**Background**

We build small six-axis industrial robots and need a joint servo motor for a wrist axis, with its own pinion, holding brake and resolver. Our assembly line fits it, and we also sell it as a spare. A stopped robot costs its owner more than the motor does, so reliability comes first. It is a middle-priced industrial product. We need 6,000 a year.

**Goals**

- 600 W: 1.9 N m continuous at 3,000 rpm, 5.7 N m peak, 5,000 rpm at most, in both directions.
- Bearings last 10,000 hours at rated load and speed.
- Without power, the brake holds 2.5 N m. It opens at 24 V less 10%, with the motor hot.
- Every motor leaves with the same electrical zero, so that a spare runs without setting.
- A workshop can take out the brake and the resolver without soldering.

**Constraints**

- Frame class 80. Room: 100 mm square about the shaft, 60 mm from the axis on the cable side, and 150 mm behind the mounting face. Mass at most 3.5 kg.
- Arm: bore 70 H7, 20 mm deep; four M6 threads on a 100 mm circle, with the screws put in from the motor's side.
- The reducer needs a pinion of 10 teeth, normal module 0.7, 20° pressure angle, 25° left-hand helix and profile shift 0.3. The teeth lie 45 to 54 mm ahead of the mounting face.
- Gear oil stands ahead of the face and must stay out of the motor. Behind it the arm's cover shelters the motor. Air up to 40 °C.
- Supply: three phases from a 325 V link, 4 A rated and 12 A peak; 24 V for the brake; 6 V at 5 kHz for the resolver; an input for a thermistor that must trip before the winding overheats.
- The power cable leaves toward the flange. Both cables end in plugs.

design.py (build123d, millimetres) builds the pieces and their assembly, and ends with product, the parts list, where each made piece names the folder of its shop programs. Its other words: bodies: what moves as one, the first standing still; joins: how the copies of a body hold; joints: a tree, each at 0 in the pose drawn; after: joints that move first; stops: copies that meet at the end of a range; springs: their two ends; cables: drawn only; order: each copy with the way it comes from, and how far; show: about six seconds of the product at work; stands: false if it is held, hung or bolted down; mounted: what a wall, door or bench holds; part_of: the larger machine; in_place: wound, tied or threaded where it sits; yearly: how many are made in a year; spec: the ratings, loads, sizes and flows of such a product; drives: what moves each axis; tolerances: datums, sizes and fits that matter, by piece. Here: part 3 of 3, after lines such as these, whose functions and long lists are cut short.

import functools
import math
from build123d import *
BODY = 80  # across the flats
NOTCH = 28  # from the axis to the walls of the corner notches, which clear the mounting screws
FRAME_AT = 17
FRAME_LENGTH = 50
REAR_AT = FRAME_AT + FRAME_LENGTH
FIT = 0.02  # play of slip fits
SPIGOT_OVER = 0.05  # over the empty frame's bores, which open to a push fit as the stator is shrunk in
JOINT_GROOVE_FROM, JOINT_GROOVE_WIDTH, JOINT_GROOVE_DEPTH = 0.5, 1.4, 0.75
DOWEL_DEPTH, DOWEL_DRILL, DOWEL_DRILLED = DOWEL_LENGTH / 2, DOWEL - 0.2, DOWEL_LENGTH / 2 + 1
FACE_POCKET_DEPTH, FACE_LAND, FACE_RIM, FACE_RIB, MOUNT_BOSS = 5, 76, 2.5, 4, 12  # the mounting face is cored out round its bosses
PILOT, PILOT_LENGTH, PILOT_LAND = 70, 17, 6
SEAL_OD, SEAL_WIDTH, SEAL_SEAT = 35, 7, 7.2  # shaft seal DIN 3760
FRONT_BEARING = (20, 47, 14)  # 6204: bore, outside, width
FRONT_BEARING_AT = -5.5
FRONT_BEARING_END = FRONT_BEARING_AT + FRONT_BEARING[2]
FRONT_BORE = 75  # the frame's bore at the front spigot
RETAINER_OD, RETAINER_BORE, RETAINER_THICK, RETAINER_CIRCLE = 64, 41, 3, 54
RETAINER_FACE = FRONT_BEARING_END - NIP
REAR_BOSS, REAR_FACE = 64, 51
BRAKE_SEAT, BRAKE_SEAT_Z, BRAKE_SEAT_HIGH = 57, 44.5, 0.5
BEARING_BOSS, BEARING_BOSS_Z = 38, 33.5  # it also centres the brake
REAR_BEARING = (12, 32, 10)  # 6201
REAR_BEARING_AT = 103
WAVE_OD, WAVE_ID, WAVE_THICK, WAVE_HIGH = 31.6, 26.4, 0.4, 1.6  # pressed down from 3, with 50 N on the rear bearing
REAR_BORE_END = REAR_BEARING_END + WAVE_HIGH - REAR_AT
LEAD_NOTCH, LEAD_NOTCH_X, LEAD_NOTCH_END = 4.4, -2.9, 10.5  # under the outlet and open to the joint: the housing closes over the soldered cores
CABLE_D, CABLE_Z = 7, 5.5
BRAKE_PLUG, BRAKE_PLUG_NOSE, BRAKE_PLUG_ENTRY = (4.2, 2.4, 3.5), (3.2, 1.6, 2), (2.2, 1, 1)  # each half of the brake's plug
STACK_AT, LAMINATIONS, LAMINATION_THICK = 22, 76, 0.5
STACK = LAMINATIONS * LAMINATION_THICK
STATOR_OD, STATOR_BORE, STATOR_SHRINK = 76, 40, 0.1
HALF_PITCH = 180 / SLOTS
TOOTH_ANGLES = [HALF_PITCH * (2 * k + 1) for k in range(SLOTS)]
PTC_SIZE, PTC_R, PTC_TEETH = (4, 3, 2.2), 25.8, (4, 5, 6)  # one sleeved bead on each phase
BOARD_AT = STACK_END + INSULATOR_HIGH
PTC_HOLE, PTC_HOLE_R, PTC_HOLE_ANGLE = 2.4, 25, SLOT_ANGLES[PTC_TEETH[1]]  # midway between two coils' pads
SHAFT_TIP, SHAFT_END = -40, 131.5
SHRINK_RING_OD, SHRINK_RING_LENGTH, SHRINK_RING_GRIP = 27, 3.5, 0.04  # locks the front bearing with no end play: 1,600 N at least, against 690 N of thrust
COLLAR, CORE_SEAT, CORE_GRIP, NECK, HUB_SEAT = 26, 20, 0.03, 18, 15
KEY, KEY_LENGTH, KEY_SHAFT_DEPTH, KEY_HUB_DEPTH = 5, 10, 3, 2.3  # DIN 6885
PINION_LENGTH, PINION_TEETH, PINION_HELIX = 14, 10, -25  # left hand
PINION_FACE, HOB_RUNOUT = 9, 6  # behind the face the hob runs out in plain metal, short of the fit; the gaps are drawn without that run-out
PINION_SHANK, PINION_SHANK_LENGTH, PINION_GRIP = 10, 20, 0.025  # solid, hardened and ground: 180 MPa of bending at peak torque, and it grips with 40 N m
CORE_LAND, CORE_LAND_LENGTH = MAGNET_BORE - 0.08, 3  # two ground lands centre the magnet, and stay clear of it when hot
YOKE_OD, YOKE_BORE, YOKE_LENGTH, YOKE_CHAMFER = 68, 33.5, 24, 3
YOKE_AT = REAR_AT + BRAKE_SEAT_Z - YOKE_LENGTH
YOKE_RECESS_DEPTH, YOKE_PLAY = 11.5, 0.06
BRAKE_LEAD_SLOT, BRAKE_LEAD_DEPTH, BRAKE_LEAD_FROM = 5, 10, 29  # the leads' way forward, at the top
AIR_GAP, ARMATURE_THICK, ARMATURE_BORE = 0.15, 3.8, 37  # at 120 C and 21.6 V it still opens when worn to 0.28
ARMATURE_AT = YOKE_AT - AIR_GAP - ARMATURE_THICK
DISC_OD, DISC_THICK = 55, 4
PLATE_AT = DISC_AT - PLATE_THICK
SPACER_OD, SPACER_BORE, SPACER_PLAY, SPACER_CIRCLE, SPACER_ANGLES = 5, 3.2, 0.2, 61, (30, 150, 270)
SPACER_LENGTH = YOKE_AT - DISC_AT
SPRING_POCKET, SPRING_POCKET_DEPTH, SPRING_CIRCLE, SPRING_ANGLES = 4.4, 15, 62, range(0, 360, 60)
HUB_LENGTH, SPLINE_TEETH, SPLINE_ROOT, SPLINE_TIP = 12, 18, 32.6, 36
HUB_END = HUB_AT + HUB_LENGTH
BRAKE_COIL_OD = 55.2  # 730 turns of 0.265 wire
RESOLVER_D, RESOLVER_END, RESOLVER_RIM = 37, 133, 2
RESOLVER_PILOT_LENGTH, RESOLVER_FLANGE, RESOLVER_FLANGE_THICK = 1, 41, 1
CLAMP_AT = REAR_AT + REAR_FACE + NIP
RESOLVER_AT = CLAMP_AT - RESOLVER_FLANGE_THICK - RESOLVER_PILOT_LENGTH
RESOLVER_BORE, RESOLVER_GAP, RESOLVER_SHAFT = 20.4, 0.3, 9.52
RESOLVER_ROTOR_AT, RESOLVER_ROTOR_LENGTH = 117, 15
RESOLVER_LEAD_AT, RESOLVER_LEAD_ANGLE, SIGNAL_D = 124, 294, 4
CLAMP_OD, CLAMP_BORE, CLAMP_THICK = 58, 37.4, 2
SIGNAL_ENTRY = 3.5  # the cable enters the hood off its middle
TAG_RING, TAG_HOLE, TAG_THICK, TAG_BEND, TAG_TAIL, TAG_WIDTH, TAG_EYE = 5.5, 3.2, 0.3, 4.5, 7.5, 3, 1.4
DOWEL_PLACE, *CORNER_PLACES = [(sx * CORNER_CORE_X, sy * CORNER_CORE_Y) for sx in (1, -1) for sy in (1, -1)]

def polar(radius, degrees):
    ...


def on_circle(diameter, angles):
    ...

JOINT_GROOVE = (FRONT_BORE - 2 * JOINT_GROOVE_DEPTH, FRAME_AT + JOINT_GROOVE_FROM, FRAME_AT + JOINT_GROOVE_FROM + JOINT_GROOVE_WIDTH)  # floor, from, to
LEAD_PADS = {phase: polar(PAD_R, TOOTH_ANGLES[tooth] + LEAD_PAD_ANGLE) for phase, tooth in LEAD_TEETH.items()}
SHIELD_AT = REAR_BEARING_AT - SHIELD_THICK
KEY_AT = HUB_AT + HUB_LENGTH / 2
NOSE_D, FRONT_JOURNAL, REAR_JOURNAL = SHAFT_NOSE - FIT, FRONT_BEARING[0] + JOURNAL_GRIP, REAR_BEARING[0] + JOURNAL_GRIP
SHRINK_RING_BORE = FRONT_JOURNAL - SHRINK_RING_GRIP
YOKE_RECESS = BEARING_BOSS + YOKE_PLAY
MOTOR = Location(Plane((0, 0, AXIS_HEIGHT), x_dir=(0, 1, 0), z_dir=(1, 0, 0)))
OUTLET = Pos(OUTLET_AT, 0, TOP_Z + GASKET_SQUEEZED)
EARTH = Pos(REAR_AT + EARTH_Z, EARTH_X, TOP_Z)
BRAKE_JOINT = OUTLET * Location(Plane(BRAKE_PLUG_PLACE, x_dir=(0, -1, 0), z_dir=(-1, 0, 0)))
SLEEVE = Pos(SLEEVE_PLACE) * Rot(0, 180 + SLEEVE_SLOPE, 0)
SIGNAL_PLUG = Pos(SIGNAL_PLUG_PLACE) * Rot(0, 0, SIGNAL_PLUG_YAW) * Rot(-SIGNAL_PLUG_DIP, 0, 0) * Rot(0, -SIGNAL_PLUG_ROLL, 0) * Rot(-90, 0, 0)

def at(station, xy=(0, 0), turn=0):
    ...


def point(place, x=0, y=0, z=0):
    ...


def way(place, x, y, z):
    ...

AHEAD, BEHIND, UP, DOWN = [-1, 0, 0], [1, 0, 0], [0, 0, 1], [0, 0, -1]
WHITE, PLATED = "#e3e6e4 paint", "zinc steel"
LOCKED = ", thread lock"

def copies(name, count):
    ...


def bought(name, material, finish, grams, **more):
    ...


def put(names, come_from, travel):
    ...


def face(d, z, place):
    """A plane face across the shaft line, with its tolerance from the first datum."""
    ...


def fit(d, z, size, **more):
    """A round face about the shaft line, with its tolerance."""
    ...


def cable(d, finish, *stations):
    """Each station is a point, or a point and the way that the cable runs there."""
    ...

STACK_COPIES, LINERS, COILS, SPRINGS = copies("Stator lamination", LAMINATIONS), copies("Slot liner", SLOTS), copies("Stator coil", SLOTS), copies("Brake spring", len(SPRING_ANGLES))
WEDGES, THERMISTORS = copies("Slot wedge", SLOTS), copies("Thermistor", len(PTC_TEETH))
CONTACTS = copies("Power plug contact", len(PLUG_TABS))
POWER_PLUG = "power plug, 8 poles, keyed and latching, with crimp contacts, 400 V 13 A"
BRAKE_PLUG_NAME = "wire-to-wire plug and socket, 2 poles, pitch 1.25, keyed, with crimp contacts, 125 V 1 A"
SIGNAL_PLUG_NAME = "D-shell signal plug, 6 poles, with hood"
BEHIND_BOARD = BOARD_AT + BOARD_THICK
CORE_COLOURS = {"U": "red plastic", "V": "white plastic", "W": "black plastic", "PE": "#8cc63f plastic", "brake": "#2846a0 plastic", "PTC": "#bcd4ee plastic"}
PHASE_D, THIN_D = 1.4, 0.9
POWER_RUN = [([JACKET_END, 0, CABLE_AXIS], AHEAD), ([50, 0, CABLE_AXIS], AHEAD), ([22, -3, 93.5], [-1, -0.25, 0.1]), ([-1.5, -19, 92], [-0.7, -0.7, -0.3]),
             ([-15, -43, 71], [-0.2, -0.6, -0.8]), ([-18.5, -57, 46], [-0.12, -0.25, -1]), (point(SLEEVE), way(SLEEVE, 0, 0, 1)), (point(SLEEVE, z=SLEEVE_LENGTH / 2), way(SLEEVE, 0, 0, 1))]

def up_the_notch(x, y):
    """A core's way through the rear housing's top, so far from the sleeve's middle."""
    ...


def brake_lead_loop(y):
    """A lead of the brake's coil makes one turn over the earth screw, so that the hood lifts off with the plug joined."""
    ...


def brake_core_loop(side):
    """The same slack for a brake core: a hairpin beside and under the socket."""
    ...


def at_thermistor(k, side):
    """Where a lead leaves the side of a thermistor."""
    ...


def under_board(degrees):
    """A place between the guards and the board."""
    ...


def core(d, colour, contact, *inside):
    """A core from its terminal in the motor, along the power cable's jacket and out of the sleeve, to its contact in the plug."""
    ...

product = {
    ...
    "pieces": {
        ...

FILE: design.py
        "Hub key": bought("parallel key DIN6885 A 5 x 5 x 10, steel C45", "steel C45", "bright steel", 1.7),
        "Wave washer": bought("wave spring washer for bearing 6201, 31.6 x 26.4 x 0.4, 50 N", "spring steel", "bright steel", 0.74, flexible=True),
        "Shaft seal": bought("rotary shaft seal 17 x 35 x 7, type A, FKM", "rubber FKM", "#5a3a2c rubber", 10),
        "Front O-ring": {"bought": "ORING 72x1"},  # both are drawn as stretched into their grooves
        "Pilot O-ring": {"bought": "ORING 66x2"},
        "Tie bolt": {"bought": "ISO4762 M4x65", "finish": WHITE},
        "Lock washer": bought("spring lock washer M4, DIN 7980, square section, 4.1 x 7 x 1.2", "zinc steel", WHITE, 0.19),
        "Retainer screw" + LOCKED: {"bought": "ISO7380 M3x8"},
        "Yoke screw" + LOCKED: {"bought": "ISO4762 M3x8"},
        "Counterplate screw" + LOCKED: {"bought": "ISO10642 M3x16"},
        "Clamp screw" + LOCKED: {"bought": "ISO7380 M3x8"},
        "Resolver screw" + LOCKED: {"bought": "ISO10642 M4x12"},
        "Outlet screw" + LOCKED: {"bought": "ISO7045 M3x10", "finish": WHITE},
        "Earth screw": {"bought": "ISO7045 M3x6"},
        "Earth lock washer": bought("spring lock washer M3, DIN 7980, square section, 3.1 x 5.6 x 1", "zinc steel", PLATED, 0.11),
        "Earth tag": bought("solder tag M3, tail bent up 90 deg", "brass, tinned", "tinned", 0.1),
        "Cable grommet": bought("strain relief grommet with anchor wings, moulded on the power cable 7, 130 C", "rubber EPDM", "#b9bdc0 rubber", 0.6),
        "Brake plug": bought(BRAKE_PLUG_NAME, "PA6", "#efe9d2 plastic", 0.08),
        "Brake socket": bought(BRAKE_PLUG_NAME, "PA6", "#efe9d2 plastic", 0.05),
        "Lead sleeve": bought("silicone-coated glass sleeving 3.8, wall 0.3, class H", "silicone", "#a5402d rubber", 0.05),
        "Heat-shrink sleeve": bought("heat-shrink sleeve 9.5 to 4.8, 16 long", "polyolefin", "#6f7380 plastic", 0.3),
        "Power plug": bought(POWER_PLUG, "PA6", "#232428 plastic", 7),
        "Power plug contact": bought(POWER_PLUG, "brass", "gold", 0.07),  # the two that stand proud; the other six lie inside the plug
        "Signal plug": bought(SIGNAL_PLUG_NAME, "PA6", "#232428 plastic", 2),
        "Signal plug shell": bought(SIGNAL_PLUG_NAME, "steel", "nickel", 3),
    },
    "bodies": {  # the friction disc turns with the rotor, but also floats along the hub's spline
        "stator": ["Front housing-1"],
        "rotor": ["Shaft-1", "Pinion-1", "Rotor core-1", "Rotor magnet ring-1", "Front bearing inner ring-1", "Shrink ring-1", "Hub key-1", "Brake hub-1", "Hub circlip-1", "Friction disc-1",
                  "Dust shield-1", "Rear bearing inner ring-1", "Rear circlip-1", "Resolver rotor-1", "Resolver cap-1", f"Resolver screw{LOCKED}-1"],
        "armature": ["Brake armature-1"],
    },
    "joins": [
        *[[a, b, "weld"] for a, b in zip(STACK_COPIES, STACK_COPIES[1:])],  # laser seams in the four grooves
        *[[sheet, "Stator frame-1", "press"] for sheet in STACK_COPIES],  # shrunk in with the frame at 160 C, and with retaining compound
        *[[coil, insulator, "tie"] for coil in COILS for insulator in copies("End insulator", 2)],
        ["End insulator-1", STACK_COPIES[0], "glue"], ["End insulator-2", STACK_COPIES[-1], "glue"],  # impregnating varnish
        *[[liner, coil, "glue"] for liner, coil in zip(LINERS, COILS)],
        *[[wedge, liner, "glue"] for wedge, liner in zip(WEDGES, LINERS)],
        *[[coil, "Connection board-1", "solder"] for coil in COILS],
        *[[bead, COILS[tooth], "glue"] for bead, tooth in zip(THERMISTORS, PTC_TEETH)],
        ["Pinion-1", "Shaft-1", "press"], ["Rotor core-1", "Shaft-1", "press"], ["Rotor magnet ring-1", "Rotor core-1", "glue"],
        ["Front bearing inner ring-1", "Shaft-1", "press"], ["Shrink ring-1", "Shaft-1", "press"], ["Rear bearing inner ring-1", "Shaft-1", "press"],
        *[[clip, "Shaft-1", "snap"] for clip in ("Hub circlip-1", "Rear circlip-1")],
        ["Dowel-1", "Front housing-1", "press"], ["Dowel-2", "Rear housing-1", "press"],
        ["Shaft seal-1", "Front housing-1", "press"], ["Lead sleeve-1", "Rear housing-1", "glue"],
        ["Outlet gasket-1", "Cable outlet-1", "glue"], ["Brake socket-1", "Cable outlet-1", "glue"],
        ["Brake coil-1", "Brake bobbin-1", "tie"], ["Brake bobbin-1", "Brake yoke-1", "glue"],  # potted
    ],
    "joints": [
        {"name": "brake", "type": "slide", "on": "stator", "moves": "armature", "at": point(at(ARMATURE_AT)), "axis": BEHIND, "range": [0, AIR_GAP]},
        {"name": "shaft", "type": "hinge", "on": "stator", "moves": "rotor", "at": point(MOTOR), "axis": BEHIND, "after": {"brake": AIR_GAP}},
    ],
    "stops": [{"joint": "brake", "at": 0, "between": ["Brake armature-1", "Friction disc-1"]}, {"joint": "brake", "at": AIR_GAP, "between": ["Brake armature-1", "Brake yoke-1"]}],
    "springs": [{"copy": name, "from": ["stator", point(at(YOKE_AT + SPRING_POCKET_DEPTH, xy))], "to": ["armature", point(at(YOKE_AT - AIR_GAP, xy))]}
                for name, xy in zip(SPRINGS, on_circle(SPRING_CIRCLE, SPRING_ANGLES))],
    "drives": [
        {"joint": "shaft", "by": [STACK_COPIES[LAMINATIONS // 2], "Rotor magnet ring-1"], "rated": 1.9, "peak": 5.7, "speed": 18000, "brake": True},  # 600 W at 3,000 rpm; 5,000 rpm at most
    ],
    # Supply rails, all from the robot's controller, which holds their fuses and overcurrent trips:
    #   U, V, W: servo amplifier on a 325 V link, 4 A rated and 12 A peak; power plug, power cable (0.5 mm2 cores; cores and jacket rated 600 V and 150 C), connection board, twelve stator coils
    #   earth: power plug, power cable, a slack loop under the hood, earth tag on the rear housing
    #   brake: 24 V DC, 0.65 A, from the brake output, which the emergency stop cuts; power plug, two blue cores, the brake's plug under the hood, brake coil
    #   thermistor: 5 V, 1 mA, from the amplifier's PTC input; power plug, two pale cores, three beads in series
    #   resolver: 6 V at 5 kHz, 50 mA, from the measuring board; signal plug, three shielded pairs (excitation, sine, cosine) in the white cable
    "cables": [
        cable(CABLE_D, "#2b2d33 rubber", *POWER_RUN),
        *[core(PHASE_D, phase, contact, (point(at(BEHIND_BOARD, LEAD_PADS[phase])), BEHIND), *up_the_notch(*polar(1.15, a))) for phase, contact, a in (("U", 2, 255), ("W", 1, 180), ("V", 0, 105))],
        core(PHASE_D, "PE", 7, (point(EARTH, -TAG_BEND, 0, TAG_TAIL - TAG_WIDTH / 2), AHEAD), point(OUTLET, -5.8, 4.6, 5.4), (point(OUTLET, -6, 7.2, 3.4), DOWN), point(OUTLET, -5.8, 4.4, 1.6)),
        *[cable(THIN_D, CORE_COLOURS["brake"], (point(at(YOKE_AT + 6, (y, BRAKE_COIL_OD / 2))), UP), (point(at(YOKE_AT + 1, (y, BRAKE_LEAD_FROM + 2))), AHEAD),
                (point(at(PLATE_AT + 2, (y, BRAKE_LEAD_FROM + 2))), AHEAD), *up_the_notch((LEAD_NOTCH + THIN_D) / 2 + 0.2, y), *brake_lead_loop(y),
                (point(BRAKE_JOINT, -y, 0, 1 - BRAKE_PLUG[2]), AHEAD)) for y in (-0.5, 0.5)],
        *[core(THIN_D, "brake", contact, (point(BRAKE_JOINT, -y, 0, BRAKE_PLUG[2] - 1), AHEAD), *brake_core_loop(math.copysign(1, y))) for contact, y in ((3, 0.5), (6, -0.5))],
        *[cable(THIN_D, CORE_COLOURS["PTC"], at_thermistor(k, 1), at_thermistor(k + 1, -1)) for k in range(len(PTC_TEETH) - 1)],
        *[core(THIN_D, "PTC", contact, *from_bead, (point(at(BOARD_AT, turn=PTC_HOLE_ANGLE), PTC_HOLE_R, y), BEHIND), (point(at(BEHIND_BOARD, turn=PTC_HOLE_ANGLE), PTC_HOLE_R, y), BEHIND),
               point(at(BEHIND_BOARD + 2.5, turn=PTC_HOLE_ANGLE - 2 * HALF_PITCH), BRAKE_LEAD_FROM + y), *up_the_notch(1.1, 1.3 * y))
          for contact, y, from_bead in ((4, -0.5, [at_thermistor(0, -1), *[under_board(TOOTH_ANGLES[PTC_TEETH[0]] + a) for a in (-5, 5)]]),
                                        (5, 0.5, [at_thermistor(2, 1), *[under_board(TOOTH_ANGLES[PTC_TEETH[2]] + a) for a in (5, -15, -35)]]))],
        cable(SIGNAL_D, "#e4e7e8 plastic", (point(at(RESOLVER_LEAD_AT, turn=RESOLVER_LEAD_ANGLE), RESOLVER_D / 2), way(at(0, turn=RESOLVER_LEAD_ANGLE), 1, 0, 0)),
              ([137, 14, 12], [1, 0.05, -0.15]), ([160, 14, 11.5], BEHIND), ([188, 14, 16], [1, 0, 0.22]), ([212, 16, 23], [1, 0.2, 0.3]),
              (point(SIGNAL_PLUG, SIGNAL_ENTRY, 0, 2), way(SIGNAL_PLUG, 0, 0, 1))),
    ],
    # The cable's cores are soldered to the board before closing, and slide into the rear housing's notch. The brake is built round a splined mandrel, which centres its disc,
    # and is opened through its plug while the rear end goes on, so that the disc finds the hub. Grease holds the wave washer. The resolver is set to zero before it is clamped.
    "order": [
        {"group": "stack", "steps": [put(sheet, BEHIND, 10) for sheet in STACK_COPIES]},
        {"group": "winding", "steps": [
            {"put": ["@stack"]}, put(LINERS, BEHIND, 45), put("End insulator-1", AHEAD, 10), put("End insulator-2", BEHIND, 10),
            {"put": COILS, "in_place": "wound"}, put(WEDGES, BEHIND, 55), put(THERMISTORS, BEHIND, 10), put("Connection board-1", BEHIND, 15)]},
        {"group": "wound frame", "steps": [{"put": ["Stator frame-1"]}, put("@winding", BEHIND, 60)]},
        {"group": "rotor", "steps": [
            {"put": ["Shaft-1"]}, put("Pinion-1", AHEAD, 25), put("Rotor core-1", BEHIND, 120), put("Rotor magnet ring-1", BEHIND, 120), put("Bearing retainer-1", AHEAD, 70),
            put(["Front bearing inner ring-1", "Front bearing outer ring-1"], AHEAD, 70), put("Shrink ring-1", AHEAD, 55)]},  # then the rotor is magnetised and balanced
        {"group": "brake coil", "steps": [{"put": ["Brake bobbin-1"]}, {"put": ["Brake coil-1"], "in_place": "wound"}]},
        {"group": "brake", "steps": [
            {"put": ["Brake yoke-1"]}, put("@brake coil", AHEAD, 20), put(SPRINGS, AHEAD, 20), put("Brake armature-1", AHEAD, 10), put(copies("Brake spacer", 3), AHEAD, 15),
            put("Friction disc-1", AHEAD, 10), put("Brake counterplate-1", AHEAD, 10), put(copies("Counterplate screw" + LOCKED, 3), AHEAD, 20)]},
        {"group": "rear end", "steps": [
            {"put": ["Rear housing-1"]}, put("Dowel-2", AHEAD, 15), put("Wave washer-1", AHEAD, 60), put("@brake", AHEAD, 55), put(copies("Yoke screw" + LOCKED, 3), BEHIND, 15)]},
        {"group": "outlet", "steps": [{"put": ["Cable outlet-1"]}, put("Outlet gasket-1", DOWN, 10), put(["Brake plug-1", "Brake socket-1"], DOWN, 15)]},
        {"put": ["Front housing-1"]},
        put("Dowel-1", BEHIND, 15),
        put("Front O-ring-1", BEHIND, 10),
        put("@rotor", BEHIND, 80),
        put(copies("Retainer screw" + LOCKED, 3), BEHIND, 25),
        put("@wound frame", BEHIND, 125),
        put("Hub key-1", [0, 1, 0], 10),
        put("Brake hub-1", BEHIND, 65),
        put("Hub circlip-1", BEHIND, 55),
        put("Dust shield-1", BEHIND, 35),
        put(["Rear bearing inner ring-1", "Rear bearing outer ring-1"], BEHIND, 35),
        put("Rear circlip-1", BEHIND, 25),
        put("@rear end", BEHIND, 75),
        put(copies("Lock washer", 4), BEHIND, 50),
        put(copies("Tie bolt", 4), BEHIND, 110),
        put("Shaft seal-1", AHEAD, 50),
        put("Lead sleeve-1", UP, 10),
        put("Earth tag-1", UP, 10),
        put("Earth lock washer-1", UP, 10),
        put("Earth screw-1", UP, 15),
        put("Cable grommet-1", UP, 15),
        put("@outlet", UP, 15),
        put(copies("Outlet screw" + LOCKED, 2), UP, 25),
        put(["Resolver rotor-1", "Resolver stator-1"], BEHIND, 25),
        put("Resolver cap-1", BEHIND, 10),
        put(f"Resolver screw{LOCKED}-1", BEHIND, 15),
        put("Resolver clamp-1", BEHIND, 25),
        put(copies("Clamp screw" + LOCKED, 3), BEHIND, 25),
        put("Pilot O-ring-1", AHEAD, 20),
        put("Heat-shrink sleeve-1", way(SLEEVE, 0, 0, 1), 15),
        put(["Power plug-1", *CONTACTS], [0, -1, 0], 30),
        put(["Signal plug-1", "Signal plug shell-1"], [0, 1, 0], 20),
    ],
    "show": [{"move": {"brake": AIR_GAP}, "seconds": 0.5}, {"move": {"shaft": 1080}, "seconds": 2.8}, {"move": {"shaft": 360}, "seconds": 2.2}, {"move": {"brake": 0}, "seconds": 0.5}],

    "tolerances": {  # the lengths from front bearing to resolver add up to 0.25 at worst, which the resolver and the wave washer allow
        "Front housing": {"general": "ISO 2768-mK", "datums": [[(PILOT + FACE_LAND) / 4, 0, 0], [PILOT / 2, 0, 1 - PILOT_LAND]],
                          "features": [fit(PILOT, 1 - PILOT_LAND, "h7"), fit(FRONT_BEARING[1], 0, "H6", position=0.03, ra=0.8), fit(SEAL_OD, SEAL_WIDTH / 2 - PILOT_LENGTH, "H8", position=0.03),
                                       fit(FRONT_BORE + SPIGOT_OVER, FRAME_AT + 3, "js6", position=0.03), fit(JOINT_GROOVE[0], JOINT_GROOVE[1] + JOINT_GROOVE_WIDTH / 2, "js8"),
                                       face(RETAINER_BORE, FRONT_BEARING_AT, 0.02), face(FRONT_BEARING[1] + 3, RETAINER_FACE, 0.02), face(BODY - 2, FRAME_AT, 0.03),
                                       {"at": [*DOWEL_PLACE, FRAME_AT - DOWEL_DEPTH / 2], "size": "H7", "position": 0.04}]},
        "Stator frame": {"general": "ISO 2768-mK", "datums": [[BODY / 2 - 1, 0, 0], [FRONT_BORE / 2, 0, 2]],
                         "features": [fit(FRONT_BORE, 2, "JS6"), fit(STATOR_OD, FRAME_LENGTH / 2, "JS6", position=0.03), face(BODY - 2, FRAME_LENGTH, 0.03)]},
        "Stator lamination": {"features": [fit(STATOR_OD + STATOR_SHRINK, LAMINATION_THICK / 2, [-0.01, 0.08])]},
        "Rear housing": {"general": "ISO 2768-mK", "datums": [[NOTCH - 1, NOTCH + 1, 0], [(STATOR_OD + SPIGOT_OVER) / 2, 0, -3]],
                         "features": [fit(STATOR_OD + SPIGOT_OVER, -3, "js6"), fit(REAR_BEARING[1], REAR_BORE_END - 5, "H6", position=0.02, ra=0.8), fit(RESOLVER_D, RESOLVER_AT - REAR_AT + 0.5, "H7", position=0.03),
                                      fit(BEARING_BOSS, BEARING_BOSS_Z + 5, "h8", position=0.05), face(WAVE_ID + 2, REAR_BORE_END, 0.05), face(BRAKE_SEAT - 2, BRAKE_SEAT_Z, 0.05),
                                      face(RESOLVER_FLANGE - 2, CLAMP_AT - RESOLVER_FLANGE_THICK - REAR_AT, 0.05), face(CLAMP_OD, REAR_FACE, 0.05),
                                      {"at": [*DOWEL_PLACE, DOWEL_DEPTH / 2], "size": "H7", "position": 0.04}]},
        "Shaft": {"general": "ISO 2768-mK", "datums": [[(COLLAR + FRONT_JOURNAL) / 4, 0, FRONT_BEARING_END], [FRONT_JOURNAL / 2, 0, 0]],
                  "features": [fit(FRONT_JOURNAL, 0, "js5", ra=0.4), fit(REAR_JOURNAL, REAR_BEARING_AT + 5, "js5", position=0.01, ra=0.4), fit(NOSE_D, SEAL_WIDTH / 2 - PILOT_LENGTH, "h6", ra=0.4),
                               fit(CORE_SEAT + CORE_GRIP, STACK_AT + STACK / 2, "js5"), fit(PINION_SHANK, SHAFT_TIP + PINION_SHANK_LENGTH / 2, "JS6", position=0.01),
                               fit(HUB_SEAT - FIT, HUB_END + 5, "js6", position=0.02), fit(RESOLVER_SHAFT - FIT, RESOLVER_ROTOR_AT + 5, "js6", position=0.02),
                               {"at": [HUB_SEAT / 2 - 1, KEY / 2, KEY_AT], "place": 0.015},  # keyway 5 N9
                               face(REAR_BEARING[0] + 1, SHIELD_AT, 0.05), face(RESOLVER_SHAFT + 1, RESOLVER_ROTOR_AT, 0.05)]},
        "Pinion": {"general": "ISO 2768-mK",  # teeth to ISO 1328 grade 8, with 0.02 of run-out to the shank
                   "features": [fit(PINION_SHANK + PINION_GRIP, PINION_SHANK_LENGTH / 2, "js5", ra=0.4)]},
        "Shrink ring": {"general": "ISO 2768-mK", "features": [fit(SHRINK_RING_BORE, SHRINK_RING_LENGTH / 2, "JS6")]},
        "Rotor core": {"general": "ISO 2768-mK", "features": [fit(CORE_SEAT, STACK / 2, "JS6"), *[fit(CORE_LAND, z, "h6", position=0.02) for z in (CORE_LAND_LENGTH / 2, STACK - CORE_LAND_LENGTH / 2)]]},
        "Brake hub": {"general": "ISO 2768-mK", "features": [{"at": [-HUB_SEAT / 2, 0, HUB_LENGTH / 2], "size": "H7"}]},  # keyway 5 JS9
        "Brake yoke": {"general": "ISO 2768-mK", "features": [fit(YOKE_RECESS, YOKE_LENGTH - YOKE_RECESS_DEPTH / 2, "H8")]},
        # these three set the brake's air gap
        "Friction disc": {"datums": [[DISC_OD / 2 - 3, 0, 0]], "features": [{"at": [DISC_OD / 2 - 3, 0, DISC_THICK], "place": 0.02}]},
        "Brake armature": {"datums": [[YOKE_OD / 2 - 6, 0, 0]], "features": [{"at": [YOKE_OD / 2 - 6, 0, ARMATURE_THICK], "place": 0.01}]},
        "Brake spacer": {"datums": [[(SPACER_OD + SPACER_BORE) / 4, 0, 0]], "features": [{"at": [(SPACER_OD + SPACER_BORE) / 4, 0, SPACER_LENGTH], "place": 0.01}]},
    },
    "spec": {
        "grams": 3000,
        "work": [{"drive": "brake", "by": "motor", "out": "brake", "travel": AIR_GAP, "newtons": 0, "rated": 376}],  # no motor but the brake's magnet: its pull at 120 C and 21.6 V, against 213 N of springs
        "volts": 230, "watts": 600, "rpm": 3000,
        "mates": [["Front housing-1", "PCD 100"]],
        "loads": [{"joint": "shaft", "newton_metres": 5.7}, {"on": "Pinion-1", "newtons": 1730, "way": [0.4, 0, -0.92], "at": point(at(SHAFT_TIP - PINION_LENGTH + PINION_FACE / 2))}],  # the mesh at peak torque
    },
}
